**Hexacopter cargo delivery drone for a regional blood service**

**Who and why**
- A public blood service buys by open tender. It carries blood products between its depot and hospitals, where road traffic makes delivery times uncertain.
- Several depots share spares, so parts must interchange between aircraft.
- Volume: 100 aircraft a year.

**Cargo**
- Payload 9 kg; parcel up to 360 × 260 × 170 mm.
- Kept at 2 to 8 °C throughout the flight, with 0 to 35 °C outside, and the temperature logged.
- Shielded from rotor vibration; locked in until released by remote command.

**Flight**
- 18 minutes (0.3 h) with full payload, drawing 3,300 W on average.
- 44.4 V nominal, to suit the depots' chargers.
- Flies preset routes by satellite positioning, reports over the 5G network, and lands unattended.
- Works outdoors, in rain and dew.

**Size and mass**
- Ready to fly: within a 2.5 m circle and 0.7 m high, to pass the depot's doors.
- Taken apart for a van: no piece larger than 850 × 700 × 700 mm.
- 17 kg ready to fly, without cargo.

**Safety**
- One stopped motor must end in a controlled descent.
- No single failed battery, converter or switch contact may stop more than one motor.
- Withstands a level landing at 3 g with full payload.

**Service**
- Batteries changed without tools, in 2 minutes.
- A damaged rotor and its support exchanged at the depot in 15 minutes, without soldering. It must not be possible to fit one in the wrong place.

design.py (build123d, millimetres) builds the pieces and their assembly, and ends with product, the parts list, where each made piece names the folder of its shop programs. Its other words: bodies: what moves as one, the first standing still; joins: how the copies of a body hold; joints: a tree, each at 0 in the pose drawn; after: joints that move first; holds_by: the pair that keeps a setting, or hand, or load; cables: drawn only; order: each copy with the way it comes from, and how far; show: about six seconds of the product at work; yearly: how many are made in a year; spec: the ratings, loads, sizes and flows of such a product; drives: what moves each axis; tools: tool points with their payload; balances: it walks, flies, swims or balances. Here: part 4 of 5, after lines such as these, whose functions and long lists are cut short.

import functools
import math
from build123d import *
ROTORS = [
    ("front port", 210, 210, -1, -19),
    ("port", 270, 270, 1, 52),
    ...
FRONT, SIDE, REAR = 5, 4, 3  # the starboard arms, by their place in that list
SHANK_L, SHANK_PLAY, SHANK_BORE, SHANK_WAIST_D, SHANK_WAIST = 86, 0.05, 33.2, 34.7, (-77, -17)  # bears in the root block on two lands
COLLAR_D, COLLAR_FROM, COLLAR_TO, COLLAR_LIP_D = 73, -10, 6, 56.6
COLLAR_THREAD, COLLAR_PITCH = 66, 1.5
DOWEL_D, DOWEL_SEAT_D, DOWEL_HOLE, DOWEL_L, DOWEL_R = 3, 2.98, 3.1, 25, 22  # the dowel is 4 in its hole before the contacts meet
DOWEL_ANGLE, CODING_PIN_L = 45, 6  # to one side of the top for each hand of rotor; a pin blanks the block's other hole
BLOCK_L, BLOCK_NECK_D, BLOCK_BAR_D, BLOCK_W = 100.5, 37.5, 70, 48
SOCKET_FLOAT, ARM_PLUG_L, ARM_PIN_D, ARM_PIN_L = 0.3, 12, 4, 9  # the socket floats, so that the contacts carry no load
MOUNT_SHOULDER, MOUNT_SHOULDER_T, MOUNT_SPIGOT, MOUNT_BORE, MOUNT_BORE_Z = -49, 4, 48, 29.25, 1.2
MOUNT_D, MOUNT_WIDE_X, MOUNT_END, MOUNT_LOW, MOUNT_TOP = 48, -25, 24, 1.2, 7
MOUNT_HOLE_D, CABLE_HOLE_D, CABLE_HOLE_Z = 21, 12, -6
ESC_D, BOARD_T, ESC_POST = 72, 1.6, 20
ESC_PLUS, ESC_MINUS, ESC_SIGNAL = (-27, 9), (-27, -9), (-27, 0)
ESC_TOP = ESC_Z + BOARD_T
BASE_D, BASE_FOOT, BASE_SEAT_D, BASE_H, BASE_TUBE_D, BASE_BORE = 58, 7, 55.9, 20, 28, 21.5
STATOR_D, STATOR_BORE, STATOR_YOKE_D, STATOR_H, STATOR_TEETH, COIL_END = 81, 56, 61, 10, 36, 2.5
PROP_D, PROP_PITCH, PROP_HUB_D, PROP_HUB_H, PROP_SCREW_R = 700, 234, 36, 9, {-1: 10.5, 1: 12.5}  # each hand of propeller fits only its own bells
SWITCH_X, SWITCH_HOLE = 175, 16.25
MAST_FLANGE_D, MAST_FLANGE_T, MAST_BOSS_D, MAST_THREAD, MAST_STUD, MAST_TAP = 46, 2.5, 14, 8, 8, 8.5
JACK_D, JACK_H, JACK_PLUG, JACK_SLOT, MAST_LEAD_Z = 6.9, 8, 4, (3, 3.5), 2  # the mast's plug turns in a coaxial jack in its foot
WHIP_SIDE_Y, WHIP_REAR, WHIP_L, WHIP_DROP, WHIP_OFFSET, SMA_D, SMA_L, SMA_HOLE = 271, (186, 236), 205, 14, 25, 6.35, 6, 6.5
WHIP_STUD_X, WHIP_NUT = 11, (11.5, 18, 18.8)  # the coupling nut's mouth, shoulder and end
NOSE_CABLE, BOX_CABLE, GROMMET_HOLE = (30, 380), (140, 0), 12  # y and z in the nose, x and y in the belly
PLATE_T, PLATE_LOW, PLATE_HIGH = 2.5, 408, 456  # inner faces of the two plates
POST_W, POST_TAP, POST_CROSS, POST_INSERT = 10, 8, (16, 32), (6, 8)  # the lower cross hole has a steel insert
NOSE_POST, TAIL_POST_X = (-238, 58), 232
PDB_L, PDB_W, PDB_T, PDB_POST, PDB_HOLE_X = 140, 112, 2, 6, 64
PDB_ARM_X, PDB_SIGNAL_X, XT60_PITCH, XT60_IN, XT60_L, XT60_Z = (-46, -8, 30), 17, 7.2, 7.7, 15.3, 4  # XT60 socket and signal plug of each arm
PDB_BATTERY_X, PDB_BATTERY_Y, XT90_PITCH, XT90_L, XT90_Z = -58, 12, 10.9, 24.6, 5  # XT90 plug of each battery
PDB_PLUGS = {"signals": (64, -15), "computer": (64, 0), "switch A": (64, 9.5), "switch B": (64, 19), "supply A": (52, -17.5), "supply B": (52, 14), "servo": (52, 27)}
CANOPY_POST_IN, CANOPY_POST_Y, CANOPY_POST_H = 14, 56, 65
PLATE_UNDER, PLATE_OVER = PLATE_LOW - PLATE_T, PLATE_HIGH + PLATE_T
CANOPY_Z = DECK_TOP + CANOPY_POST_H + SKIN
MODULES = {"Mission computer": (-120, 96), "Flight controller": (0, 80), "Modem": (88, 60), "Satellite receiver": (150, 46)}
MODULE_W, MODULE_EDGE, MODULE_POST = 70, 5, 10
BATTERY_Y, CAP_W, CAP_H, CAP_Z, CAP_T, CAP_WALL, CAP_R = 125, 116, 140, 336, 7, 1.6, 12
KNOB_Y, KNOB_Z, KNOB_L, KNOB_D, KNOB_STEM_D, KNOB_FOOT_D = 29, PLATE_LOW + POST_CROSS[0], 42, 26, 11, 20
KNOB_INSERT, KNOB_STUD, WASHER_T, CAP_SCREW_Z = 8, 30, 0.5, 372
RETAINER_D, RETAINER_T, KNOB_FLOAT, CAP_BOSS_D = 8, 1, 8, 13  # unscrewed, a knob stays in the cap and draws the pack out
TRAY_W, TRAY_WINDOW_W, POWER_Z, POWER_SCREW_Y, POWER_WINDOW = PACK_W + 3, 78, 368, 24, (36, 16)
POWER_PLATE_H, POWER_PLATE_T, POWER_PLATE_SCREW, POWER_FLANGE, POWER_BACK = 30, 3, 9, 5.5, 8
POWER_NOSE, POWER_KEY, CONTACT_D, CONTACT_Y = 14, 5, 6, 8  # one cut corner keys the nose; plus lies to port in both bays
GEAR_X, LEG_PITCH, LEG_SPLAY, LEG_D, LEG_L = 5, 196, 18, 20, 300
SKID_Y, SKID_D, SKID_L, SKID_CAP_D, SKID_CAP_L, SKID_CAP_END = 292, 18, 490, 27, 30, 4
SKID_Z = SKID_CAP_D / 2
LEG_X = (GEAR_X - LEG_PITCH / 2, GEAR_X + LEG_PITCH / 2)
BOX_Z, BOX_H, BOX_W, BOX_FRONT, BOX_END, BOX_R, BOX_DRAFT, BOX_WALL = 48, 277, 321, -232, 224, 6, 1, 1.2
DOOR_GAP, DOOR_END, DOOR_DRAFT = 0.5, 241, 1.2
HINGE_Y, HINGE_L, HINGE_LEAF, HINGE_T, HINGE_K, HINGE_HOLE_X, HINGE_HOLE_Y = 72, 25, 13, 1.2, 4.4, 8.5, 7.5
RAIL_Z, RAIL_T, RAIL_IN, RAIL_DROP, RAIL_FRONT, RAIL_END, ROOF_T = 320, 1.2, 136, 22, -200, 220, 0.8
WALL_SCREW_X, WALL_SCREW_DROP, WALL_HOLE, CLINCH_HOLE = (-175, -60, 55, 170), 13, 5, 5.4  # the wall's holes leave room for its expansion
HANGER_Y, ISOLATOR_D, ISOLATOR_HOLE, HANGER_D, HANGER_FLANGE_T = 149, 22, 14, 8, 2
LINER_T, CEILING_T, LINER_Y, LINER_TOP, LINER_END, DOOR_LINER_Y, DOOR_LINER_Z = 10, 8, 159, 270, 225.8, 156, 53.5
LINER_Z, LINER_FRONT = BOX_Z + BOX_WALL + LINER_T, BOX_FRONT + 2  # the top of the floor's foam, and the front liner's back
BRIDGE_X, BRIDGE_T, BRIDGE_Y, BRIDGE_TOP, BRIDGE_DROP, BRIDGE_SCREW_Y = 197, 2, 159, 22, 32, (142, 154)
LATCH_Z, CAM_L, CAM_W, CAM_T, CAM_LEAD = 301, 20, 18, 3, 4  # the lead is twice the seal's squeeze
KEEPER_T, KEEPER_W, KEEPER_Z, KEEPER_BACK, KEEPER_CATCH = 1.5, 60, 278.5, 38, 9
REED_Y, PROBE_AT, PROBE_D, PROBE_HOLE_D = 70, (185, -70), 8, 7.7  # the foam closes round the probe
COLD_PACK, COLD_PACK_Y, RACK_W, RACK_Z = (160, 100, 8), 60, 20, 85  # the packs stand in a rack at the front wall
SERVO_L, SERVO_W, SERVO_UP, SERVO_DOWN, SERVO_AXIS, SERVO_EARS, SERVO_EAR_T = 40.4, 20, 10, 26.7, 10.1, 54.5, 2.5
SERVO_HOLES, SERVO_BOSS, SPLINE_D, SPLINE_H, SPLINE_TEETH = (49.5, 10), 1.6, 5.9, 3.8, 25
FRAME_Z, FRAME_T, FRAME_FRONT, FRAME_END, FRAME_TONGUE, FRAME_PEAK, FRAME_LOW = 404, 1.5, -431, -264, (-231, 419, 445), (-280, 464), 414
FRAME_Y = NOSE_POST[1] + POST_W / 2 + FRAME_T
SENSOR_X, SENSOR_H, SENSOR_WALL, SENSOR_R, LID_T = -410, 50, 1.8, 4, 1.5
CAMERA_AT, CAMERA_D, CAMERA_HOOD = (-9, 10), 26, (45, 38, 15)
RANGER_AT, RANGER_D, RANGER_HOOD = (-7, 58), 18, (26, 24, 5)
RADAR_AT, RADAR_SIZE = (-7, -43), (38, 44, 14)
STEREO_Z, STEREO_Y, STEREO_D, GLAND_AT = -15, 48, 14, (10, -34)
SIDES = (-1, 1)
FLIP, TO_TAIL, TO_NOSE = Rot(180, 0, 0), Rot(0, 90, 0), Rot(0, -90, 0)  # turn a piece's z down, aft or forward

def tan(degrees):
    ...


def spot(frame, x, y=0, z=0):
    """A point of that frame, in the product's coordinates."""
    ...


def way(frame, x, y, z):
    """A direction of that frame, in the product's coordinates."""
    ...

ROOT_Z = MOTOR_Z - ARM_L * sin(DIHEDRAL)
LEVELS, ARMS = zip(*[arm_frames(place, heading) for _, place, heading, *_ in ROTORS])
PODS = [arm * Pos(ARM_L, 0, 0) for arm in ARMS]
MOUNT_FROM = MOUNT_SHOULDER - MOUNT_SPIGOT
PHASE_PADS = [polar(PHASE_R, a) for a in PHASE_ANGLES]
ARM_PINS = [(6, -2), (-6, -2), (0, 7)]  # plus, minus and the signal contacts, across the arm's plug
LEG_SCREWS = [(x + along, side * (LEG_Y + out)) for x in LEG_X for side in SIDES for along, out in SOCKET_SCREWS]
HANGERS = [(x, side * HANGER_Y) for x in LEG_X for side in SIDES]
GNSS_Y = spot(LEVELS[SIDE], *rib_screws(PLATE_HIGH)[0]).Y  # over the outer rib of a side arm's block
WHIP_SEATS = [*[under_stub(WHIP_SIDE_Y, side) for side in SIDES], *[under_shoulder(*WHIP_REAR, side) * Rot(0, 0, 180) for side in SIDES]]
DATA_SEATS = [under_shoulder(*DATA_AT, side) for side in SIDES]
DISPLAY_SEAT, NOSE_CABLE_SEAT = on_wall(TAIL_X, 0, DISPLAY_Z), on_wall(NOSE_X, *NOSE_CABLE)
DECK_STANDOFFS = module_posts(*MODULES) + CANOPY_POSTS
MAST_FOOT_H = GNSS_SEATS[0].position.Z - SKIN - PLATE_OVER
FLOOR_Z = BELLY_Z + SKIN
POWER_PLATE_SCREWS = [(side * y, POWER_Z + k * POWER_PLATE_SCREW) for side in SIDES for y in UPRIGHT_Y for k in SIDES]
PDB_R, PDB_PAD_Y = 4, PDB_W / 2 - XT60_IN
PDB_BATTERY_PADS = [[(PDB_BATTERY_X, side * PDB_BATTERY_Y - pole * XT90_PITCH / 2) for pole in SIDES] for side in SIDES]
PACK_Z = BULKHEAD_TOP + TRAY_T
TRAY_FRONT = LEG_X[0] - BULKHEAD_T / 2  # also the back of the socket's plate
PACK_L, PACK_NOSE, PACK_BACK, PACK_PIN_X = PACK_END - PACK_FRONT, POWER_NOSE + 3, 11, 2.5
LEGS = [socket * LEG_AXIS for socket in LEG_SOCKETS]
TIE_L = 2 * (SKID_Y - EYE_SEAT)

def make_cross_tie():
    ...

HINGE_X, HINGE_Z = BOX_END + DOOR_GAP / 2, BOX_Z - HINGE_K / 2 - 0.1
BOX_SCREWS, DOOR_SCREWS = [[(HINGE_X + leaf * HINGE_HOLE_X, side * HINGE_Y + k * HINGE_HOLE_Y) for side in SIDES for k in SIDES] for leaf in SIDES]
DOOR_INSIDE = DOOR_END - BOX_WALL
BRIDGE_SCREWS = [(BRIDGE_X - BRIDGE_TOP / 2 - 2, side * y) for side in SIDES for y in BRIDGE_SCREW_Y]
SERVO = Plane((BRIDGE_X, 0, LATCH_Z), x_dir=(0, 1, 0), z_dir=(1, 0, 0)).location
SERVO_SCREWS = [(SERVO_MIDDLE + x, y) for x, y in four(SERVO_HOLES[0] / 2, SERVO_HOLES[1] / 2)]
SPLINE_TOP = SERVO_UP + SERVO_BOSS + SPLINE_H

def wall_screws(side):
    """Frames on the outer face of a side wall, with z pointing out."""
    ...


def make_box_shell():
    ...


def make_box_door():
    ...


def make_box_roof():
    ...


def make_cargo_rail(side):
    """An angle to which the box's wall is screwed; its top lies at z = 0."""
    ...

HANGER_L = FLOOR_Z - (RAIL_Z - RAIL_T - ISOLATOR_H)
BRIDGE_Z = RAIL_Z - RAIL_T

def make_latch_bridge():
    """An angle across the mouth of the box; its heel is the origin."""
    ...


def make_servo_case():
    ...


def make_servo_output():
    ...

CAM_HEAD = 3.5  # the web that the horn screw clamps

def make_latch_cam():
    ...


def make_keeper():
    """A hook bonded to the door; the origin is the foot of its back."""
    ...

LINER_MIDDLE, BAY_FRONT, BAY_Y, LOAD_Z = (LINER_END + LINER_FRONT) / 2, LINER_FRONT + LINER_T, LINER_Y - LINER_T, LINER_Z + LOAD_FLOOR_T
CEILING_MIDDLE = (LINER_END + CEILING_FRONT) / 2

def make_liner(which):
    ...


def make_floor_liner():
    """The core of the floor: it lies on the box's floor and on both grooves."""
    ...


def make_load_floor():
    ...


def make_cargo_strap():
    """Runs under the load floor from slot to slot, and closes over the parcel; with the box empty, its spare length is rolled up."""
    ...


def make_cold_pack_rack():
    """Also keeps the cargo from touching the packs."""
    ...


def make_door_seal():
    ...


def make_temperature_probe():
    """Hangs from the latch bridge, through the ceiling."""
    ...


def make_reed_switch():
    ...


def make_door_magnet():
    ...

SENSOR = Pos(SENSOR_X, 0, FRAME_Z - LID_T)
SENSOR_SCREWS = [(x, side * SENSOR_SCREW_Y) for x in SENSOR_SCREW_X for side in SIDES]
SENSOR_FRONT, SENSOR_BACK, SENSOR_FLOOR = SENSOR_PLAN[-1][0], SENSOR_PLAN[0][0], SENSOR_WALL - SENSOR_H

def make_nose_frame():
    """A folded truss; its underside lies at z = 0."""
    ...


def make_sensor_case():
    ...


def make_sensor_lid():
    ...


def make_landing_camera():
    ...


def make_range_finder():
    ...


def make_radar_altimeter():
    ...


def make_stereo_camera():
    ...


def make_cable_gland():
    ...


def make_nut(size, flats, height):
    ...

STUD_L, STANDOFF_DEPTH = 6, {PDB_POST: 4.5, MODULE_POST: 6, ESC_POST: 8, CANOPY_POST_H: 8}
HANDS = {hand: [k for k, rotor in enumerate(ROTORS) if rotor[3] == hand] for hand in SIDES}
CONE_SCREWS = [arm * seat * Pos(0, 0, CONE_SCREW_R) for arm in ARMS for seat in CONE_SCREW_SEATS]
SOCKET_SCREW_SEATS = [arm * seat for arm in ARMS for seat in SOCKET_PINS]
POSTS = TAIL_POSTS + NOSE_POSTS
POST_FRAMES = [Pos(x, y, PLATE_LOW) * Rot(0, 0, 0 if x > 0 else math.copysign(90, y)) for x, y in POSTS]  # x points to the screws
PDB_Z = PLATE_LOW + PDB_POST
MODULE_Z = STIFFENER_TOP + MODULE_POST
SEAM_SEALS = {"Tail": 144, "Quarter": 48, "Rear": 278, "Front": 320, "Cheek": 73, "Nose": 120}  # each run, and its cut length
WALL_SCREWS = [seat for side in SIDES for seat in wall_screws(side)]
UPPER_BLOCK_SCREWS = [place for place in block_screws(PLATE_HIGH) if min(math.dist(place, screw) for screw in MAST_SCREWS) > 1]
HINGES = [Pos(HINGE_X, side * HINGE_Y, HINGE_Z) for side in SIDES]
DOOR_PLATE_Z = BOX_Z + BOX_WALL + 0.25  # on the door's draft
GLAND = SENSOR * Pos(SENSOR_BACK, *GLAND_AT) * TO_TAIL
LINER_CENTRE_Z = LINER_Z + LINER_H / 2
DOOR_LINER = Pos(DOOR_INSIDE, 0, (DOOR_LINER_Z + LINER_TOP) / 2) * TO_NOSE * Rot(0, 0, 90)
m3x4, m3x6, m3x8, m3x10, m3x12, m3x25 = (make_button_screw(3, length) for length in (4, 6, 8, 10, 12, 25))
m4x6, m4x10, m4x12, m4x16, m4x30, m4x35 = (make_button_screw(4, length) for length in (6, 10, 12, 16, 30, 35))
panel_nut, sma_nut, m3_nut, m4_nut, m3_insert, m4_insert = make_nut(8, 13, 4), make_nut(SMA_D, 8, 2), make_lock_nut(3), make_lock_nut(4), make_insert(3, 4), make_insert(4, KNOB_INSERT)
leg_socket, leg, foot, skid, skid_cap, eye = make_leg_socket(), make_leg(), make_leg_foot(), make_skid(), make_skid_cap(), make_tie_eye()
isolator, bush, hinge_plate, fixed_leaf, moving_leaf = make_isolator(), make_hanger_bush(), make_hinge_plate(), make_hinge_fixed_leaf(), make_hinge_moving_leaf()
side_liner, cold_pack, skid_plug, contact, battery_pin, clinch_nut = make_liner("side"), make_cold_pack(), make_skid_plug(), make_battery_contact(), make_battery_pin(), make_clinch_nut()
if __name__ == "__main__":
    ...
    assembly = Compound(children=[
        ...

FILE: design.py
        *[Pos(x, side * SKID_Y, SKID_Z) * Rot(side * LEG_SPLAY, 0, 0) * skid_plug for x in LEG_X for side in SIDES],  # Skid plug
        *[Pos(GEAR_X - SKID_L / 2, side * SKID_Y, SKID_Z) * Rot(0, 0, 180) * skid_cap for side in SIDES],  # Front skid cap
        *[Pos(GEAR_X + SKID_L / 2, side * SKID_Y, SKID_Z) * skid_cap for side in SIDES],  # Rear skid cap
        *[Pos(GEAR_X, side * SKID_Y, SKID_Z) * TO_TAIL * Rot(0, 0, -90 * side) * eye for side in SIDES],  # Tie eye
        Pos(GEAR_X, TIE_L / 2, SKID_Z) * Rot(90, 0, 0) * make_cross_tie(),  # Cross tie-1
        Pos(0, 0, BOX_Z) * make_box_shell(),  # Cargo box-1
        Pos(0, 0, RAIL_Z) * make_box_roof(),  # Box roof-1
        Pos(0, 0, RAIL_Z) * make_cargo_rail(-1),  # Port cargo rail-1
        Pos(0, 0, RAIL_Z) * make_cargo_rail(1),  # Starboard cargo rail-1
        *[seat * Pos(0, 0, -BOX_WALL - RAIL_T) * FLIP * clinch_nut for seat in WALL_SCREWS],  # Rail nut
        *[seat * m4x6 for seat in WALL_SCREWS],  # Wall screw, thread lock
        *[Pos(x, y, RAIL_Z) * isolator for x, y in HANGERS],  # Upper isolator
        *[Pos(x, y, RAIL_Z - RAIL_T) * FLIP * isolator for x, y in HANGERS],  # Lower isolator
        *[Pos(x, y, FLOOR_Z - HANGER_L) * bush for x, y in HANGERS],  # Hanger bush
        *[Pos(x, y, FLOOR_Z - HANGER_L - HANGER_FLANGE_T) * FLIP * m4x30 for x, y in HANGERS],  # Hanger screw, thread lock
        Pos(BRIDGE_X, 0, BRIDGE_Z) * make_latch_bridge(),  # Latch bridge-1
        *[Pos(x, y, RAIL_Z + ROOF_T) * m3x10 for x, y in BRIDGE_SCREWS],  # Bridge screw
        *[Pos(x, y, BRIDGE_Z - BRIDGE_T) * FLIP * m3_nut for x, y in BRIDGE_SCREWS],  # Bridge nut
        SERVO * make_servo_case(),  # Latch servo case-1
        SERVO * make_servo_output(),  # Latch servo output-1
        *[SERVO * Pos(x, y, SERVO_EAR_T) * m3x10 for x, y in SERVO_SCREWS],  # Servo screw
        *[SERVO * Pos(x, y, -BRIDGE_T) * FLIP * m3_nut for x, y in SERVO_SCREWS],  # Servo nut
        SERVO * Pos(0, 0, SPLINE_TOP - CAM_T) * make_latch_cam(),  # Latch cam-1
        SERVO * Pos(0, 0, SPLINE_TOP + CAM_HEAD) * m3x8,  # Cam screw, thread lock-1
        Pos(BRIDGE_X, REED_Y, LATCH_Z) * make_reed_switch(),  # Door reed switch-1
        Pos(BOX_END + DOOR_GAP, 0, BOX_Z) * make_box_door(),  # Box door-1
        Pos(DOOR_INSIDE, 0, KEEPER_Z) * make_keeper(),  # Latch keeper-1
        Pos(DOOR_INSIDE, REED_Y, LATCH_Z) * TO_NOSE * make_door_magnet(),  # Door magnet-1
        *[place * fixed_leaf for place in HINGES],  # Hinge box leaf
        *[place * moving_leaf for place in HINGES],  # Hinge door leaf
        *[Pos(HINGE_X + k * HINGE_HOLE_X, side * HINGE_Y, z) * hinge_plate for k, z in ((-1, BOX_Z + BOX_WALL), (1, DOOR_PLATE_Z)) for side in SIDES],  # Hinge nut plate
        *[Pos(x, y, BOX_Z - HINGE_T) * FLIP * m3x6 for x, y in BOX_SCREWS + DOOR_SCREWS],  # Hinge screw, thread lock
        Pos(0, 0, BOX_Z + BOX_WALL) * make_floor_liner(),  # Floor liner-1
        Pos(0, 0, LINER_Z) * make_load_floor(),  # Load floor-1
        Pos(0, 0, LINER_Z) * make_cargo_strap(),  # Cargo strap-1
        Pos(CEILING_MIDDLE, 0, LINER_TOP - CEILING_T) * make_liner("ceiling"),  # Ceiling liner-1
        *[Pos(LINER_MIDDLE, side * LINER_Y, LINER_CENTRE_Z) * Rot(90 * side, 0, 0) * side_liner for side in SIDES],  # Side liner
        Pos(LINER_FRONT, 0, LINER_CENTRE_Z) * TO_TAIL * Rot(0, 0, 90) * make_liner("front"),  # Front liner-1
        DOOR_LINER * make_liner("door"),  # Door liner-1
        DOOR_LINER * Pos(0, 0, LINER_T) * make_door_seal(),  # Door seal-1
        Pos(BAY_FRONT, 0, RACK_Z) * make_cold_pack_rack(),  # Cold pack rack-1
        *[Pos(BAY_FRONT, side * COLD_PACK_Y, LOAD_Z + COLD_PACK[0] / 2) * TO_TAIL * cold_pack for side in SIDES],  # Cold pack
        Pos(*PROBE_AT, BRIDGE_Z - BRIDGE_T) * make_temperature_probe(),  # Temperature probe-1
        Pos(0, 0, FRAME_Z) * make_nose_frame(),  # Nose frame-1
        *[Pos(NOSE_POST[0], side * FRAME_Y, PLATE_LOW + z) * Rot(-90 * side, 0, 0) * m4x10 for side in SIDES for z in POST_CROSS],  # Nose frame screw, thread lock
        SENSOR * make_sensor_case(),  # Sensor case-1
        SENSOR * make_sensor_lid(),  # Sensor lid-1
        *[SENSOR * Pos(x, y, 0) * m3_insert for x, y in SENSOR_SCREWS],  # Sensor case insert
        *[SENSOR * Pos(x, y, LID_T + FRAME_T) * m3x8 for x, y in SENSOR_SCREWS],  # Sensor pod screw, thread lock
        SENSOR * Pos(*CAMERA_AT, SENSOR_FLOOR) * make_landing_camera(),  # Landing camera-1
        SENSOR * Pos(*RANGER_AT, SENSOR_FLOOR) * make_range_finder(),  # Range finder-1
        SENSOR * Pos(*RADAR_AT, SENSOR_FLOOR) * make_radar_altimeter(),  # Radar altimeter-1
        SENSOR * Pos(SENSOR_FRONT + SENSOR_WALL, 0, STEREO_Z) * TO_TAIL * make_stereo_camera(),  # Stereo camera-1
        GLAND * make_cable_gland(),  # Cable gland-1
        GLAND * Pos(0, 0, -SENSOR_WALL) * FLIP * make_nut(12, 15, 2.8),  # Gland nut-1
    ])


# ---------------------------------------------------------------- wiring

def lead(d, finish, *corners):
    """A cable along straight runs, bent at each corner as widely as the runs allow, up to six diameters."""
    points = [Vector(p) for p in corners]
    runs = [b - a for a, b in zip(points, points[1:])]
    wanted = [0, *[6 * d * tan(a.get_angle(b) / 2) for a, b in zip(runs, runs[1:])], 0]
    through = [(points[0], runs[0])]
    for k in range(1, len(runs)):
        cut = wanted[k] * min(1, 0.97 * runs[k - 1].length / (wanted[k - 1] + wanted[k]), 0.97 * runs[k].length / (wanted[k] + wanted[k + 1]))
        through += [(points[k] - runs[k - 1].normalized() * cut, runs[k - 1]), (points[k] + runs[k].normalized() * cut, runs[k])]
    through.append((points[-1], runs[-1]))
    return {"d": d, "finish": finish, "through": [["airframe", listed(p), listed(run.normalized())] for p, run in through]}


def listed(vector):
    return [round(value, 5) for value in vector]


RED, BLACK, GREY, COAX = "red rubber", "black rubber", "grey rubber", "brown plastic"
PDB_TOP, PLUG_H, VH_PLUG_H, LANE_Y = PDB_Z + PDB_T, 8, 12, 92
MODULE_X, MODULE_TOP = {name: sizes[0] for name, sizes in MODULES.items()}, MODULE_Z + BOARD_T
COAX_Z, COAX_END = MODULE_TOP + 15, MODULE_TOP + 7


def arm_leads(k):
    """Three phases in the pod; plus, minus and signal through the arm, and on from its socket to their plugs on the distribution board."""
    pod, arm, side = PODS[k], ARMS[k], math.copysign(1, LEVELS[k].position.Y)
    row = (FRONT, SIDE, REAR).index(k if side > 0 else len(ROTORS) - 1 - k)
    cables = [lead(3, BLACK, spot(pod, x, y, MOUNT_TOP + BASE_FOOT - COIL_END), spot(pod, x, y, ESC_TOP)) for x, y in PHASE_PADS]
    wires = [(3.3, RED, ESC_PLUS, (1.7, -1.4), -side * XT60_PITCH / 2), (3.3, BLACK, ESC_MINUS, (-1.7, -1.4), side * XT60_PITCH / 2), (2.5, GREY, ESC_SIGNAL, (0, 2), PDB_SIGNAL_X)]
    for (d, finish, pad, (y, z), along), pin in zip(wires, ARM_PINS):
        z, x = z + CABLE_HOLE_Z, PDB_ARM_X[row] + along
        cables.append(lead(d, finish, spot(pod, *pad, ESC_TOP), spot(pod, *pad, z), *([spot(pod, MOUNT_SHOULDER + 10, y, z)] if y else []), spot(pod, MOUNT_FROM - 20, y, z),
                           spot(arm, 0, *pin), spot(arm, ARM_PLUG_L - SHANK_L, *pin)))
        bend = spot(arm, -BLOCK_L - (16, 16, 48)[row], *pin)  # the rear leads go straight past a pillar
        lane, level = side * LANE_Y - (pin[0] if row == 0 else 0), PDB_TOP + XT60_Z if y else bend.Z + 4
        plug = [(x, side * (PDB_PAD_Y + XT60_L), level)] if y else [(x, side * PDB_PAD_Y, level), (x, side * PDB_PAD_Y, PDB_TOP + PLUG_H)]
        cables.append(lead(d, finish, spot(arm, -BLOCK_L - 2, *pin), bend, (x, lane, level), *plug))
    return cables


def battery_leads(side):
    """Out of a pack's socket, whose plus is to port in both bays, and in a U up to its plug on the distribution board; and its data lead."""
    back, bay, cables = TRAY_FRONT - POWER_BACK, side * BATTERY_Y, []
    for finish, pole, (x, y) in zip((RED, BLACK), SIDES, PDB_BATTERY_PADS[(side + 1) // 2]):
        turn, z = back - 36 - 6 * pole * side, PDB_TOP + XT90_Z
        cables.append(lead(5.5, finish, (back, bay + pole * CONTACT_Y, POWER_Z), (turn, bay + pole * CONTACT_Y, POWER_Z), (turn, y, z), (x - XT90_L, y, z)))
    end = under("Flight controller", -20, side * 18)
    return [*cables, lead(2.5, GREY, (back, bay, POWER_Z + 5), (back - 13, bay, POWER_Z + 5), (back - 13, side * 45, 392), (back - 13, side * 45, 448), (*end[:2], 448), end)]


def antenna_leads(side):
    """The coaxial leads of one side's three antennas, and its data socket's lead."""
    half, over, rear = (side + 1) // 2, PLATE_OVER + 5, LEVELS[REAR if side > 0 else len(ROTORS) - 1 - REAR]
    modem, receiver, computer = MODULE_X["Modem"], MODULE_X["Satellite receiver"], MODULE_X["Mission computer"]
    side_seat, rear_seat, data_seat = WHIP_SEATS[half], WHIP_SEATS[2 + half], DATA_SEATS[half]

    def riser(along, low):
        return [spot(rear, along, side * 31, z - ROOT_Z) for z in (low, over)]

    return [lead(1.8, COAX, *[(0, side * y, PLATE_OVER + MAST_LEAD_Z) for y in (GNSS_Y - MAST_BOSS_D / 2 - 3, 180)], (receiver, side * 60, COAX_Z),
                 (receiver, side * 28, COAX_Z), (receiver, side * 28, COAX_END)),
            lead(1.8, COAX, spot(side_seat, 0, -side * SMA_D / 2, 4.6), (0, side * 240, 399), (35, side * 208, 399), (35, side * 208, over), (modem - 8, side * 60, COAX_Z),
                 (modem - 8, side * 26, COAX_Z), (modem - 8, side * 26, COAX_END)),
            lead(1.8, COAX, spot(rear_seat, 0, 0, 6), spot(rear_seat, 0, 0, 22), *riser(-70, 396), (130, side * 200, over), (modem + 8, side * 90, COAX_Z), (modem + 8, side * 26, COAX_Z), (modem + 8, side * 26, COAX_END)),
            lead(3, BLACK, spot(data_seat, 0, 0, 8), spot(data_seat, 0, 0, 22), *riser(-86, 398), (90, side * 190, over + 4), (computer + 20, side * 110, MODULE_TOP + 4), (computer + 10, side * 80, MODULE_TOP + 4),
                 (computer + 10, side * 24, MODULE_TOP + 4))]


def link(d, start, end, z):
    """A lead that runs level between two upright plugs."""
    return lead(d, BLACK, start, (*start[:2], z), (*end[:2], z), end)


def board_plug(name, height=PLUG_H):
    return *PDB_PLUGS[name], PDB_TOP + height


def switch_lead(name, side):
    """One pole of the arming switch. The loop lets the canopy rise until a hand reaches the plug."""
    x, y, z = board_plug(name)
    terminal = SWITCH_X + 2.5, side * 2.5
    return lead(3, BLACK, (x, y, z), (x, y, 440), (124, y, 440), (124, y, 350), (terminal[0], y, 350), (terminal[0], y, 400), (*terminal, 460), (*terminal, CANOPY_Z - 33))


def under(module, x, y):
    return MODULE_X[module] + x, y, MODULE_Z


def box_lead(start, across, z, *end):
    """From the hub down through the belly's grommet into the box."""
    x, y = BOX_CABLE[0] + across[0], BOX_CABLE[1] + across[1]
    return lead(2.5, BLACK, start, (*start[:2], z), (x, y, z), (x, y, end[0][2]), *end)


def in_pod(x, y, z):
    return spot(SENSOR, x, y, z)


AVIONICS_LEADS = [
    link(4, board_plug("signals"), under("Flight controller", 28, -15), 440),
    link(2.5, board_plug("supply A"), under("Flight controller", 0, -20), 434),
    link(2.5, board_plug("supply B"), under("Flight controller", 0, 14), 434),
    link(3, board_plug("computer", VH_PLUG_H), under("Mission computer", 5, 0), 441),
    switch_lead("switch A", -1),
    switch_lead("switch B", 1),
    link(3, under("Mission computer", 12, 18), under("Modem", -4, 18), 444),
    link(2.5, under("Flight controller", 20, -6), under("Satellite receiver", 0, -10), 451),
    lead(3, BLACK, (MODULE_X["Mission computer"] + 47, -12, MODULE_TOP + 6), (-39, -12, MODULE_TOP + 6)),
    lead(2.5, BLACK, spot(DISPLAY_SEAT, 0, 0, -4), spot(DISPLAY_SEAT, 0, 0, -25), (212, -18, 446), (12, -21, 447), under("Flight controller", 12, -21)),
    box_lead(board_plug("servo"), (0, -2), 434, (BRIDGE_X - SERVO_DOWN, -2, LATCH_Z)),
    box_lead(under("Flight controller", 28, 12), (2, 1.2), 447, (BRIDGE_X - 25, REED_Y, LINER_TOP + 4), (BRIDGE_X + 12, REED_Y, LINER_TOP + 4), (BRIDGE_X + 12, REED_Y, LATCH_Z - 3.5)),
    box_lead(under("Flight controller", 20, 5), (-2, 1.2), 446, (PROBE_AT[0] - 25, PROBE_AT[1], LATCH_Z), (PROBE_AT[0] - PROBE_D / 2, PROBE_AT[1], LATCH_Z)),
    lead(6, BLACK, under("Mission computer", -40, 0), (MODULE_X["Mission computer"] - 40, 0, NOSE_CABLE[1] + 1), spot(NOSE_CABLE_SEAT, 0, 0, -30), spot(NOSE_CABLE_SEAT, 0, 0, 22),
         (-284, 50, 328), (-326, 50, 328), spot(GLAND, 0, 0, 46), spot(GLAND, 0, 0, -37)),
    lead(1.5, GREY, in_pod(CAMERA_AT[0], CAMERA_AT[1] + 16, -38), in_pod(CAMERA_AT[0], RANGER_AT[1] - 11, -38)),
    lead(1.5, GREY, in_pod(CAMERA_AT[0], CAMERA_AT[1] - 16, -40), in_pod(CAMERA_AT[0], RADAR_AT[1] + RADAR_SIZE[1] / 2, -40)),
    lead(1.5, GREY, in_pod(*CAMERA_AT, SENSOR_FLOOR + 20), in_pod(*CAMERA_AT, STEREO_Z), in_pod(SENSOR_FRONT + SENSOR_WALL + 9, CAMERA_AT[1], STEREO_Z)),
]

# ---------------------------------------------------------------- order of assembly

X, Y, Z = Vector(1, 0, 0), Vector(0, 1, 0), Vector(0, 0, 1)
WORLD = Location()


def some(name, count=1, batch=0):
    """The names of count copies; batch 1 is the next as many."""
    return [f"{name}-{batch * count + n + 1}" for n in range(count)]


def one(name, k=0):
    return f"{name}-{k + 1}"


def put(copies, source=None, travel=40, frame=WORLD):
    step = {"put": [copies] if isinstance(copies, str) else copies}
    return step if source is None else {**step, "from": listed(way(frame, *source)), "travel": travel}


def group(name, *steps):
    return {"group": name, "steps": list(steps)}


def handed(name, k):
    """The copy on rotor k of a piece that differs with the rotor's hand."""
    hand = ROTORS[k][3]
    return one(f"{'Clockwise' if hand < 0 else 'Anticlockwise'} {name}", HANDS[hand].index(k))


def arm_groups(k):
    def on(name, source=None, travel=40, count=1):
        return put(name if name.startswith("@") else some(name, count, k), source, travel, ARMS[k])

    def bearing(n, source):
        return put([one("Bearing outer ring", 2 * k + n), one("Bearing inner ring", 2 * k + n)], source, 15, ARMS[k])

    return [
        group(f"rotor {k + 1}", put(handed("motor bell", k)), on("Motor shaft", Z, 50), on("Motor rotor", -Z)),
        group(f"motor {k + 1}", on("Motor base"), bearing(0, -Z), bearing(1, Z), put([one("Motor stator", k), *some("Stator winding", 2, k)], Z, 30, ARMS[k]),
              on("Preload washer", Z, 15), on(f"@rotor {k + 1}", Z), on("Shaft shim", -Z, 15), on("Shaft circlip", -Z, 15)),
        group(f"cover {k + 1}", on("Pod cover"), on("Lamp lens", -Z, 15), on("Service plug", -Z, 15)),
        group(f"arm {k + 1}", on("Arm tube"), on("Arm flange", -X, 50), on("Arm dowel", -X, 20), on("Arm plug", -X, 30), on("Collar nut", X, 430), on("Arm cone", X, 420),
              *[put(one("Cone screw, thread lock", 4 * k + n), Z, 15, CONE_SCREWS[4 * k + n]) for n in range(4)], on("Motor mount", X, 60), on("Mount screw, thread lock", -Z, 15, 3),
              on("Mount grommet", X, 15), on(f"@motor {k + 1}", Z), on("Motor screw, thread lock", -Z, 20, 4), on("Controller standoff, thread lock", -Z, 20, 4), on("Speed controller board", -Z),
              on("Lower pod shell", -Z), on(f"@cover {k + 1}", -Z), on("Cover screw, thread lock", -Z, 20, 4), {**on("Potting"), "in_place": "poured"}, on("Upper pod shell", Z, 60)),
    ]


EACH_ARM, EACH_LEG, RAILS = range(len(ROTORS)), range(len(LEGS)), ("Port cargo rail-1", "Starboard cargo rail-1")
SEAM_SEAL_COPIES = [copy for run in SEAM_SEALS for copy in some(f"{run} seam seal", 1 if run in ("Tail", "Nose") else 2)]
ORDER = [
    *[group(f"power socket {n + 1}", put(one("Socket plate", n)), put([one("Battery socket", n), *some("Battery contact", 2, n)], X), put(some("Battery socket screw, thread lock", 2, n), -X, 15))
      for n in range(2)],
    group("lower frame", put("Bulkhead-1"), put("Side frame-1", -Y), put("Bulkhead-2", Y), put("Side frame-2", Y),
          *[put(some("Side frame screw, thread lock", 4, n), Y * side, 25) for n, side in enumerate(SIDES)], put(some("Battery tray", 2), Z, 80), put(some("Tray screw, thread lock", 8), Z, 80),
          *[put(f"@power socket {n + 1}", -X) for n in range(2)], put(some("Socket plate screw, thread lock", len(POWER_PLATE_SCREWS)), -X, 15)),
    *[group(f"block {k + 1}", put(one("Root block", k)), put(one("Arm socket", k), -X, 25, ARMS[k]), *[put(one("Arm socket screw, thread lock", n), Z, 15, SOCKET_SCREW_SEATS[n]) for n in (2 * k, 2 * k + 1)],
            put(one("Coding pin", k), X, 15, ARMS[k]), put(one("Locking pellet", k), Z, 10, ARMS[k])) for k in EACH_ARM],
    *[group(f"post {n + 1}", put(one("Frame post", n)), put(one("Post insert, thread lock", n), X, 15, place)) for n, place in enumerate(POST_FRAMES)],
    *[group(f"mast foot {n + 1}", put(one("Mast foot", n)), put(one("Mast jack", n), -Z, 15)) for n in range(2)],
    group("hub", put("Lower hub plate-1"), *[put(f"@block {k + 1}", Z) for k in EACH_ARM], put(some("Lower block screw, thread lock", 24), -Z, 20),
          *[put(f"@post {n + 1}", Z) for n in range(len(POSTS))], put(some("Lower post screw, thread lock", 6), -Z, 20), put(some("Board standoff", 4), Z, 20), put(some("Board standoff nut, thread lock", 4), -Z, 20),
          put("Distribution board-1", Z, 60), put(some("Board screw, thread lock", 4), Z, 20),
          put("Nose frame-1", -X), *[put(some("Nose frame screw, thread lock", 2, n), Y * side, 15) for n, side in enumerate(SIDES)]),
    group("avionics", put("Avionics deck-1"), put(some("Deck stiffener", 2), Z, 20), put(some("Avionics standoff", 12) + some("Flight controller damper", 4) + some("Canopy standoff", 4), Z, 20),
          put(some("Standoff nut, thread lock", len(DECK_STANDOFFS)), -Z, 20), put([one(name) for name in MODULES], Z, 70), put(some("Avionics screw, thread lock", 16), Z, 70)),
    group("canopy", put("Canopy-1"), put("Arming switch-1", Z), put("Switch nut-1", -Z, 100)),
    group("latch", put("Latch bridge-1"), put(["Latch servo case-1", "Latch servo output-1"], X, 60), put(some("Servo screw", 4), X, 20), put(some("Servo nut", 4), -X),
          put("Latch cam-1", X, 15), put("Cam screw, thread lock-1", X, 15), put("Door reed switch-1", X, 15), put("Temperature probe-1", -Z)),
    *[group(f"rail {n + 1}", put(rail), put(some("Rail nut", len(WALL_SCREW_X), n), -Z, 30, wall_screws(side)[0])) for n, (rail, side) in enumerate(zip(RAILS, SIDES))],
    group("box top", put("Box roof-1"), *[put(f"@rail {n + 1}", -Z) for n in range(2)], put("@latch", -Z), put(some("Bridge screw", 4), Z, 15), put(some("Bridge nut", 4), -Z),
          put(some("Upper isolator", 4), Z, 20), put(some("Lower isolator", 4), -Z), put("Grommet-3", Z, 15)),
    group("door", put("Box door-1"), put(some("Hinge nut plate", 2, 1), -X, 20), put("Latch keeper-1", -X), put("Door magnet-1", -X, 20), put("Door liner-1", -X), put("Door seal-1", -X),
          *[put([one("Hinge box leaf", n), one("Hinge door leaf", n)], -Z, 10) for n in range(2)], put(some("Hinge screw, thread lock", 4, 1), -Z, 15)),
    group("load floor", put("Load floor-1"), {**put("Cargo strap-1"), "in_place": "threaded"}),
    group("box", put("Cargo box-1"), put(some("Hinge nut plate", 2), X, 20), *[put(copies, Z, BOX_H) for copies in
          ("Floor liner-1", "@load floor", "Front liner-1", some("Side liner", 2), "Cold pack rack-1", some("Cold pack", 2), "Ceiling liner-1")],
          put("@door", X, 50), put(some("Hinge screw, thread lock", 4), -Z, 15)),
    *[group(f"leg {n + 1}", put(one("Leg", n)), put(one("Skid saddle", n), -Z, 30, LEGS[n]), put(one("Saddle bolt", n), -Y, 30, LEGS[n]), put(one("Saddle nut", n), Y, 10, LEGS[n])) for n in EACH_LEG],
    group("skids", put("Cross tie-1"), *[put(one("Tie eye", n), Y * side, 30) for n, side in enumerate(SIDES)], put(some("Skid", 2), X, 280),
          *[put(some("Skid plug", 2, n), X * end, SKID_L / 2 - LEG_PITCH / 2 + 20) for n, end in enumerate(SIDES)], put(some("Front skid cap", 2), -X), put(some("Rear skid cap", 2), X)),
    *[step for k in EACH_ARM for step in arm_groups(k)],
    *[group(f"knob {n + 1}", put(one("Battery knob", n)), *[put(one(name, n), -X, 30) for name in ("Knob insert", "Knob stud, thread lock", "Knob wave washer")]) for n in range(4)],
    *[group(f"battery cap {n + 1}", put(one("Battery cap", n)), *[put(f"@knob {2 * n + k}", X) for k in (1, 2)], put(some("Knob retainer, thread lock", 2, n), -X, 15)) for n in range(2)],
    *[group(f"battery {n + 1}", put([one("Battery case", n), *some("Battery cells", 2, n), one("Battery monitor", n), *some("Battery pin", 2, n)]), put(f"@battery cap {n + 1}", X, 20),
            put(some("Battery cap screw, thread lock", 2, n), X, 25)) for n in range(2)],
    group("sensor pod", put("Sensor case-1"), put(some("Sensor case insert", 4), Z, 15), put("Cable gland-1", X, 20), {"put": ["Gland nut-1"], "path": [[-9, 0, 0], [0, 0, 50]]},
          {"put": ["Stereo camera-1"], "path": [[3, 0, 0], [0, 0, 30]]}, {"put": ["Radar altimeter-1"], "path": [[0, 0, 4], [0, -RADAR_AT[1], 0], [0, 0, SENSOR_H]]},
          {"put": ["Range finder-1"], "path": [[0, 0, 7], [10, 0, 0], [0, 0, SENSOR_H]]}, put("Landing camera-1", Z, 70), put("Sensor lid-1", Z, 10)),
    put("Belly shell-1"),
    *[put(one(name, n), source, 20, seat) for n, seat in enumerate(WHIP_SEATS) for name, source in (("Antenna base", -Z), ("Antenna nut", Z))],
    *[put(one(name, n), source, 20, seat) for n, seat in enumerate(DATA_SEATS) for name, source in (("Data socket", -Z), ("Data socket nut", Z))],
    put("Status display-1", Z, 15, DISPLAY_SEAT), put("Grommet-1", Z, 15, NOSE_CABLE_SEAT), put("Grommet-2", -Z, 15),
    put("@lower frame", Z, 120), put(some("Leg socket", len(LEGS)), -Z), put(some("Leg socket screw, thread lock", len(LEG_SCREWS)), -Z, 60),
    put("@hub", Z, 60), put(some("Lower plate screw, thread lock", 4), Z, 80), put(some("Hub pillar", 8), Z),
    put("Upper hub plate-1", Z), put(some("Upper block screw, thread lock", len(UPPER_BLOCK_SCREWS)), Z, 20), put(some("Upper post screw, thread lock", 6), Z, 20),
    *[put(f"@mast foot {n + 1}", Z, 20) for n in range(2)], put(some("Mast foot screw, thread lock", 4), Z, 30),
    put("@box top", -Z), put(some("Hanger bush", 4), -Z), put(some("Hanger screw, thread lock", 4), -Z),
    put("@sensor pod", -Z), put(some("Sensor pod screw, thread lock", 4), Z, 60),
    put("@avionics", Z), put(some("Pillar bolt, thread lock", 8), Z, 140),
    # every lead is plugged in here, while the hull is still open
    put(SEAM_SEAL_COPIES, Z), put("@canopy", Z, 110), put(some("Canopy washer", 4), Z, 10), put(some("Canopy screw, thread lock", 4), Z, 20), put(some("Satellite antenna", 2), Z, 20),
    put("@box", -Z, 90), *[put(some("Wall screw, thread lock", len(WALL_SCREW_X), n), Z, 12, wall_screws(side)[0]) for n, side in enumerate(SIDES)],
    *[step for n in EACH_LEG for step in (put(f"@leg {n + 1}", -Z, 50, LEGS[n]), put(one("Leg bolt", n), Y, 45, LEGS[n]), put(one("Leg nut", n), -Y, 10, LEGS[n]))],
    put("@skids", -Z), *[put(one("Skid screw, thread lock", n), -Z, 40, LEGS[n]) for n in EACH_LEG],
    *[put([one("Whip antenna", n), one("Whip nut", n)], X, 15, seat) for n, seat in enumerate(WHIP_SEATS)],
    *[put(f"@arm {k + 1}", X, 120, ARMS[k]) for k in EACH_ARM],
    *[put(copies, Z, 30, ARMS[k]) for k in EACH_ARM for copies in (handed("propeller", k), handed("hub clamp", k), some("Clamp screw, thread lock", 4, k))],
    *[put(f"@battery {n + 1}", X, 360) for n in range(2)],
]


# ---------------------------------------------------------------- parts list

def made(folder, material, finish, **more):
    return {"folder": folder, "material": material, "finish": finish, **more}


def bought(name, material, finish, grams, *threads, **more):
    return {"bought": name, "material": material, "finish": finish, "grams": grams, **({"threads": list(threads)} if threads else {}), **more}


def thread(male, d, pitch, start, end):
    """start and end: points, or heights on the piece's z."""
    return {"male": male, "d": d, "pitch": pitch, **{key: list(p) if isinstance(p, tuple) else [0, 0, p] for key, p in (("from", start), ("to", end))}}


def standard(name, *pieces, **more):
    return {piece: {"bought": name, **more} for piece in pieces}


def patched(name, *pieces, **more):
    """Steel screws that are bought with a nylon patch on the thread (DIN 267-28), and go in dry."""
    return standard(f"{name} with nylon patch", *pieces, **more)


def standoff(name, material, finish, grams, height):
    return bought(name, material, finish, grams, thread(True, 3, 0.5, -0.75, -STUD_L), thread(False, 3, 0.5, height, height - STANDOFF_DEPTH[height]))


def arm_joins(k):
    pairs = {"glue": [("Coding pin", "Root block"), ("Arm plug", "Arm flange"), ("Arm flange", "Arm tube"), ("Motor mount", "Arm tube"), ("Lower pod shell", "Arm tube"),
                      ("Upper pod shell", "Lower pod shell"), ("Potting", "Pod cover"), ("Motor stator", "Motor base"), ("Lamp lens", "Pod cover")],
             "press": [("Arm dowel", "Arm flange"), ("Locking pellet", "Root block")], "snap": [("Service plug", "Pod cover")]}
    # Both rings of each bearing slide into place and are bonded with retaining compound, under the wave washer's preload. The rotor is balanced before it goes in.
    return [*[[one(a, k), one(b, k), kind] for kind in pairs for a, b in pairs[kind]], [one("Motor rotor", k), handed("motor bell", k), "glue"], [one("Motor shaft", k), handed("motor bell", k), "press"],
            *[[copy, one(seat, k), "glue"] for name, seat in (("Bearing outer ring", "Motor base"), ("Bearing inner ring", "Motor shaft")) for copy in some(name, 2, k)]]


def rotor_body(k):
    return [*[handed(name, k) for name in ("motor bell", "propeller", "hub clamp")], *[one(name, k) for name in ("Motor shaft", "Motor rotor", "Preload washer", "Shaft shim", "Shaft circlip")],
            *some("Bearing inner ring", 2, k), *some("Clamp screw, thread lock", 4, k)]


def spin(turns):
    return {f"{name} rotor": hand * 360 * turns for name, _, _, hand, *_ in ROTORS}


AL, AL_SHEET, AL_STRONG = "aluminium 6061-T6", "aluminium 5052-H32", "aluminium 7075-T6"
WHITE, WHITE_PAINT, ORANGE, DARK, BLACK_PLASTIC = "#eeeeec plastic", "#eeeeec paint", "#f2610c plastic", "#1a1a1d paint", "black plastic"
MOTOR = "frameless brushless outrunner motor 8110, 36 slots, 42 poles, 135 rpm/V, 44.4 V, 1200 W"
BATTERY = "hard-case smart battery 12S, semi-solid lithium NMC pouch cells, 44.4 V 16 Ah 5C, with protection board, fuse, thermistor and data line"
BATTERY_SOCKET = "keyed blind-mate anti-spark battery socket 100 A, two shrouded 6 mm contacts and four data contacts"
WHIP_UNIT = "5G whip antenna 205, SMA elbow with a free coupling nut"
SERVO_UNIT, HINGE_UNIT = "hobby servo standard 60 g, digital, 180 deg, 2 N m", "butt hinge 25 x 26, stainless"
SMA_PITCH = round(25.4 / 36, 3)  # 1/4-36 UNS

product = {
    "name": "Hexacopter cargo delivery drone",
    "yearly": 100,
    "pieces": {
        "Belly shell": made("belly_shell", "ASA", WHITE),
        "Canopy": made("canopy", "ASA", WHITE),
        "Bulkhead": made("bulkhead", AL_STRONG, "aluminium"),
        "Side frame": made("side_frame", AL_STRONG, "aluminium"),
        "Lower hub plate": made("lower_hub_plate", AL_STRONG, DARK),
        "Upper hub plate": made("upper_hub_plate", AL_STRONG, DARK),
        "Avionics deck": made("avionics_deck", AL_STRONG, DARK),
        "Deck stiffener": made("deck_stiffener", "aluminium 6063-T6", "aluminium"),
        "Hub pillar": made("hub_pillar", AL, "aluminium"),

        "Mast foot": made("mast_foot", AL, "aluminium", threads=[thread(False, MAST_THREAD, 1, MAST_FOOT_H, MAST_FOOT_H - MAST_TAP)]),
        "Frame post": made("frame_post", AL, "aluminium"),
        "Root block": made("root_block", AL, "aluminium", threads=[thread(True, COLLAR_THREAD, COLLAR_PITCH, (0, 0, 0), (COLLAR_FROM, 0, 0))]),
        "Arm tube": made("arm_tube", AL, WHITE_PAINT),
        "Arm flange": made("arm_flange", AL, "aluminium"),
        "Collar nut": made("collar_nut", AL, "aluminium", threads=[thread(False, COLLAR_THREAD, COLLAR_PITCH, (COLLAR_FROM, 0, 0), (0, 0, 0))]),
        "Arm cone": made("arm_cone", "ASA", WHITE),
        "Motor mount": made("motor_mount", AL, "aluminium"),
        "Lower pod shell": made("lower_pod_shell", "ASA", WHITE),
        "Upper pod shell": made("upper_pod_shell", "ASA", WHITE),
        "Pod cover": made("pod_cover", AL, DARK),
        "Speed controller board": made("speed_controller", "FR4", "green plastic"),
        "Lamp lens": made("lamp_lens", "PC", "clear"),
        "Motor base": made("motor_base", AL, DARK),
        "Clockwise motor bell": made("clockwise_motor_bell", AL, DARK),
        "Anticlockwise motor bell": made("anticlockwise_motor_bell", AL, DARK),
        "Motor shaft": made("motor_shaft", "stainless steel 420", "stainless steel"),
        "Clockwise hub clamp": made("clockwise_hub_clamp", AL, DARK),
        "Anticlockwise hub clamp": made("anticlockwise_hub_clamp", AL, DARK),
        "Distribution board": made("distribution_board", "FR4", "green plastic"),
        "Battery tray": made("battery_tray", AL_SHEET, "aluminium"),
        "Socket plate": made("socket_plate", AL_STRONG, "aluminium"),
        "Battery cap": made("battery_cap", "PA12", BLACK_PLASTIC),
        "Battery knob": made("battery_knob", "acetal (POM)", BLACK_PLASTIC),
        "Leg socket": made("leg_socket", "PA12", WHITE),
        "Leg": made("leg", AL, DARK),
        "Skid saddle": made("skid_saddle", AL, DARK),
        "Skid": made("skid", AL_STRONG, DARK),
        "Skid plug": made("skid_plug", AL, "aluminium"),
        "Tie eye": made("tie_eye", AL, "aluminium"),
        "Cross tie": made("cross_tie", AL, DARK),
        "Cargo box": made("cargo_box", "ASA", ORANGE),
        "Box door": made("box_door", "ASA", ORANGE),
        "Box roof": made("box_roof", "ASA", ORANGE),
        "Port cargo rail": made("port_cargo_rail", AL_SHEET, "aluminium"),
        "Starboard cargo rail": made("starboard_cargo_rail", AL_SHEET, "aluminium"),
        "Load floor": made("load_floor", "ASA", WHITE),
        "Hanger bush": made("hanger_bush", AL, "aluminium"),
        "Latch bridge": made("latch_bridge", AL_SHEET, "aluminium"),
        "Latch cam": made("latch_cam", AL, "aluminium"),
        "Latch keeper": made("latch_keeper", AL_SHEET, "aluminium"),
        "Hinge nut plate": made("hinge_nut_plate", AL, "aluminium"),
        **{f"{name} liner": made(f"{name.lower()}_liner", "foam", "#d8d8d8 plastic") for name in ("Floor", "Ceiling", "Side", "Front", "Door")},
        "Cold pack rack": made("cold_pack_rack", "foam", "#d8d8d8 plastic"),
        "Nose frame": made("nose_frame", AL_SHEET, DARK),
        "Sensor case": made("sensor_case", "PA12", BLACK_PLASTIC),
        "Sensor lid": made("sensor_lid", "ASA", BLACK_PLASTIC),
        "Motor stator": bought(MOTOR, "electrical steel", "steel", 125),
        "Stator winding": bought(MOTOR, "copper", "copper", 35),
        "Motor rotor": bought(MOTOR, "steel and neodymium magnets", "blackened steel", 75),
        "Clockwise propeller": bought(f"carbon propeller 700 x 234, two blades, clockwise, four 3.2 holes on a {2 * PROP_SCREW_R[-1]:g} mm circle", "carbon fibre", BLACK_PLASTIC, 85),
        "Anticlockwise propeller": bought(f"carbon propeller 700 x 234, two blades, anticlockwise, four 3.2 holes on a {2 * PROP_SCREW_R[1]:g} mm circle", "carbon fibre", BLACK_PLASTIC, 85),
        "Arm plug": bought("blind-mate plug, 2 power contacts 40 A and 3 signal contacts", "PA6", BLACK_PLASTIC, 12),
        "Arm socket": bought("blind-mate socket, 2 power contacts 40 A and 3 signal contacts", "PA6", BLACK_PLASTIC, 15),
        "Service plug": bought("blanking plug for a 10 mm hole", "rubber", BLACK, 0.5),
        "Controller standoff, thread lock": standoff("male-female hexagon standoff M3 x 20 + 6, 5.5 across flats, aluminium", "aluminium", "aluminium", 1.4, ESC_POST),
        "Locking pellet": bought("nylon thread-locking pellet 3 x 3", "PA6", "blue plastic", 0.03),
        "Arm dowel": bought(f"hardened stainless dowel pin ISO 8734 3 x {DOWEL_L}", "stainless steel 420", "stainless steel", 1.4),
        "Coding pin": bought(f"hardened stainless dowel pin ISO 8734 3 x {CODING_PIN_L}", "stainless steel 420", "stainless steel", 0.3),
        "Potting": bought("two-part silicone potting compound, thermally conductive, 1 W/mK", "silicone", "grey rubber", 25),
        "Preload washer": bought("wave spring washer for bearing 625, 15.6 x 12.8 x 0.2, 20 N", "stainless spring steel 301", "stainless steel", 0.1, flexible=True),
        "Post insert, thread lock": bought("solid threaded insert M4 in M6 x 8, stainless", "stainless steel 303", "stainless steel", 0.9, thread(True, POST_INSERT[0], 1, 0, -POST_INSERT[1]), thread(False, 4, 0.7, 0, -POST_INSERT[1])),
        "Knob retainer, thread lock": bought("threaded captive washer M4, 8 x 1, stainless", "stainless steel 303", "stainless steel", 0.3, thread(False, 4, 0.7, 0, RETAINER_T)),
        **{f"{run} seam seal": bought(f"white EPDM H-profile for sheet to 1.6 mm, 6 high, {long} long", "rubber EPDM", "#eeeeec rubber", round(0.0088 * long, 1), flexible=True) for run, long in SEAM_SEALS.items()},
        "Shaft shim": bought("shim ring 12 x 15.5 x 0.5, steel", "steel", "steel", 0.3),
        "Shaft circlip": bought("shaft circlip DIN 471 12 x 1, groove 11.5 x 1.1", "spring steel", "blackened spring steel", 0.5, flexible=True),
        "Board standoff": standoff("male-female hexagon standoff M3 x 6 + 6, 5.5 across flats, aluminium", "aluminium", "aluminium", 0.5, PDB_POST),
        "Avionics standoff": standoff("male-female hexagon standoff M3 x 10 + 6, 5.5 across flats, aluminium", "aluminium", "aluminium", 0.7, MODULE_POST),
        "Flight controller damper": standoff("silicone vibration damper 9 x 10, M3 male and female", "silicone", BLACK, 1.6, MODULE_POST),
        "Canopy standoff": standoff("male-female hexagon standoff M3 x 65 + 6, 5.5 across flats, aluminium", "aluminium", "aluminium", 4.6, CANOPY_POST_H),
        "Flight controller": bought("flight controller with three inertial units, barometer, compass and two supply inputs, 5 V 4 W", "FR4 and aluminium", BLACK_PLASTIC, 85),
        "Mission computer": bought("single-board computer with heat sink, 12 V 15 W", "FR4 and aluminium", "aluminium", 150),
        "Modem": bought("5G modem with four antenna ports, 5 V 5 W", "FR4 and aluminium", "aluminium", 55),
        "Satellite receiver": bought("two-antenna RTK satellite receiver, 5 V 1 W", "FR4", "green plastic", 22),
        "Arming switch": bought("sealed panel push button 16 mm, two poles, latching, flush, 60 V 1 A", "stainless steel 304", "stainless steel", 16, thread(True, 16, 1, 0, -15)),
        "Switch nut": bought("thin panel nut M16x1, hexagon 19, 2.5 thick, brass", "brass", "nickel", 2.4, thread(False, 16, 1, 0, 2.5)),
        "Satellite antenna": bought("satellite antenna 58 on a mast, M8 x 1 stud with coaxial plug", "ASA", BLACK_PLASTIC, 45, thread(True, MAST_THREAD, 1, 0, -MAST_STUD)),
        "Antenna base": bought("SMA bulkhead elbow", "brass", "#c9a98a paint", 14, thread(True, SMA_D, SMA_PITCH, 0, 6),
                               thread(True, SMA_D, SMA_PITCH, (WHIP_STUD_X, 0, -WHIP_DROP), (WHIP_STUD_X + SMA_L, 0, -WHIP_DROP))),
        "Antenna nut": bought("SMA bulkhead nut 1/4-36", "brass", "brass", 0.4, thread(False, SMA_D, SMA_PITCH, 0, 2)),
        "Whip antenna": bought(WHIP_UNIT, "TPU over copper", BLACK_PLASTIC, 12),
        "Whip nut": bought(WHIP_UNIT, "brass", "#c9a98a paint", 2, thread(False, SMA_D, SMA_PITCH, *[(x - WHIP_OFFSET, 0, 0) for x in WHIP_NUT[:2]])),
        "Data socket": bought("circular panel socket M8 x 1, four poles, with cap", "PA6", BLACK_PLASTIC, 6, thread(True, 8, 1, 0, 8)),
        "Status display": bought("self-adhesive status display 76 x 50 in a plastic case, 5 V 0.5 W", "PC", "#39424e plastic", 25),
        "Grommet": bought("slit rubber grommet for a 12 mm hole, 12 x 8, 1 mm panel", "rubber", BLACK, 0.9, flexible=True),
        "Mount grommet": bought("rubber grommet for a 12 mm hole, 12 x 8, 5 mm panel", "rubber", BLACK, 0.8, flexible=True),
        "Mast jack": bought("push-on coaxial jack, elbow, for RG178", "brass", "brass", 1.8),
        "Battery socket": bought(BATTERY_SOCKET, "PA6", BLACK_PLASTIC, 13,
                                 *[thread(False, 3, 0.5, (0, k * POWER_SCREW_Y, 0), (POWER_FLANGE, k * POWER_SCREW_Y, 0)) for k in SIDES]),
        "Battery contact": bought(BATTERY_SOCKET, "brass", "brass", 6),
        "Battery case": bought(BATTERY, "PC", BLACK_PLASTIC, 290,
                               *[thread(False, 4, 0.7, (PACK_L, k * KNOB_Y, CAP_SCREW_Z - PACK_Z), (PACK_L - PACK_BACK + 1, k * KNOB_Y, CAP_SCREW_Z - PACK_Z)) for k in SIDES]),
        "Battery pin": bought(BATTERY, "brass", "brass", 3.5),
        "Battery cells": bought(BATTERY, "lithium pouch cells", "aluminium", 1400),
        "Battery monitor": bought(BATTERY, "FR4", "green plastic", 45),
        "Front skid cap": bought("ribbed end cap for 18 mm tube, red", "rubber", "#c8242c rubber", 11),
        "Rear skid cap": bought("ribbed end cap for 18 mm tube, black", "rubber", BLACK, 11),
        **{f"{name} isolator": bought("silicone vibration isolator 22 x 9 for a 14 mm hole", "silicone", BLACK, 3.5) for name in ("Upper", "Lower")},
        "Cargo strap": bought("hook-and-loop cargo strap 25 x 1200, with a ring", "polyester webbing", "black fabric", 16, flexible=True),
        "Door seal": bought("self-adhesive open-cell foam seal 6 x 6, 1030 long", "foam", "dark grey plastic", 1.5),
        "Latch servo case": bought(SERVO_UNIT, "PA6-GF30", BLACK_PLASTIC, 58.8),
        "Latch servo output": bought(SERVO_UNIT, "brass", "brass", 1.2, thread(False, 3, 0.5, SPLINE_TOP, SPLINE_TOP - SPLINE_H - 1.5)),
        "Hinge box leaf": bought(HINGE_UNIT, "stainless steel 304", DARK, 5),
        "Hinge door leaf": bought(HINGE_UNIT, "stainless steel 304", DARK, 4),
        "Door reed switch": bought("reed switch in a self-adhesive case, 0.5 A", "ABS", BLACK_PLASTIC, 3),
        "Cold pack": bought("phase-change cold pack 160 x 100 x 8, 5 C", "HDPE", "#3b78c4 plastic", 120),
        "Temperature probe": bought("digital temperature probe, 3.3 V", "stainless steel 304", "stainless steel", 6),
        "Landing camera": bought("landing camera with USB hub, 5 V 2 W", "aluminium and glass", BLACK_PLASTIC, 45),
        "Range finder": bought("laser range finder 40 m, 5 V 0.6 W", "ABS and glass", BLACK_PLASTIC, 15),
        "Radar altimeter": bought("radar altimeter 24 GHz, 5 V 1.5 W", "ABS", BLACK_PLASTIC, 30),
        "Stereo camera": bought("stereo camera, 96 mm base, 5 V 2 W", "aluminium and glass", BLACK_PLASTIC, 35),
        "Gland nut": bought("thin panel nut M12x1.5, hexagon 15, 2.8 thick, brass", "brass", "nickel", 2, thread(False, 12, 1.5, 0, 2.8)),
        "Cable gland": bought("black nylon gland M12 x 1.5 with its seal and dome nut, for a 6 mm cable", "PA6", BLACK_PLASTIC, 3.9, thread(True, 12, 1.5, 0, -8)),
        **standard("MAGNET 10x5", "Door magnet"),
        **standard("BEARING 6901", "Bearing outer ring", "Bearing inner ring"),
        **standard("INSERT M3x4", "Sensor case insert"),
        **standard(f"INSERT M4x{KNOB_INSERT}", "Knob insert"),
        **standard("ISO4035 M8x1", "Data socket nut"),  # in this fine pitch the nut is sold as ISO 8675
        **standard("ISO4032 M3", "Board standoff nut, thread lock", "Standoff nut, thread lock"),
        **standard("ISO10511 M3", "Bridge nut", "Servo nut", "Saddle nut"),
        **standard("CLINCH M4", "Rail nut"),
        **standard("ISO10511 M4", "Leg nut"),
        **standard("ISO7089 M3", "Canopy washer"),
        **standard("DIN137 M4", "Knob wave washer"),
        **standard("ISO4762 M3x20", "Clamp screw, thread lock"),
        **standard("ISO4762 M4x60", "Pillar bolt, thread lock"),
        **standard("ISO7380 M3x4", "Mount screw, thread lock", finish="blackened steel"),
        **standard("ISO7380 M3x6", "Board screw, thread lock", "Avionics screw, thread lock", "Tray screw, thread lock"),
        **standard("ISO7380 M3x8", "Lower post screw, thread lock", "Upper post screw, thread lock",
                   "Socket plate screw, thread lock", "Battery socket screw, thread lock", "Cam screw, thread lock"),
        **standard("ISO7380 M3x10", "Cover screw, thread lock", "Arm socket screw, thread lock", "Bridge screw", "Servo screw"),
        **standard("ISO7380 M3x25", "Saddle bolt"),
        **standard("ISO7380 M4x10", "Lower plate screw, thread lock", "Lower block screw, thread lock", "Upper block screw, thread lock", "Nose frame screw, thread lock"),
        **standard("ISO7380 M4x12", "Motor screw, thread lock", "Mast foot screw, thread lock"),
        **standard(f"ROD M4x{KNOB_STUD}", "Knob stud, thread lock"),  # locked in its knob; a wave washer keeps the knob tight
        **standard("ISO7380 M4x30", "Skid screw, thread lock", "Hanger screw, thread lock"),
        **standard("ISO7380 M4x35", "Leg bolt"),
        # These lie in or beside ASA or PC, which liquid compound crazes: the nylon patch is their only thread lock
        **patched("ISO7380 M3x6", "Hinge screw, thread lock"),
        **patched("ISO7380 M3x8", "Canopy screw, thread lock", "Sensor pod screw, thread lock"),
        **patched("ISO7380 M3x12", "Cone screw, thread lock", finish="blackened steel"),
        **patched("ISO7380 M4x6", "Wall screw, thread lock", finish="#f2610c paint"),
        **patched("ISO7380 M4x16", "Side frame screw, thread lock", "Leg socket screw, thread lock", "Battery cap screw, thread lock"),
    },
    "bodies": {
        "airframe": ["Lower hub plate-1"],
        **{f"{rotor[0]} rotor": rotor_body(k) for k, rotor in enumerate(ROTORS)},
        "latch": ["Latch servo output-1", "Latch cam-1", "Cam screw, thread lock-1"],
        "door": ["Box door-1", "Door liner-1", "Door seal-1", "Latch keeper-1", "Door magnet-1", *some("Hinge door leaf", 2),
                 *some("Hinge nut plate", 2, 1), *some("Hinge screw, thread lock", 4, 1)],
    },
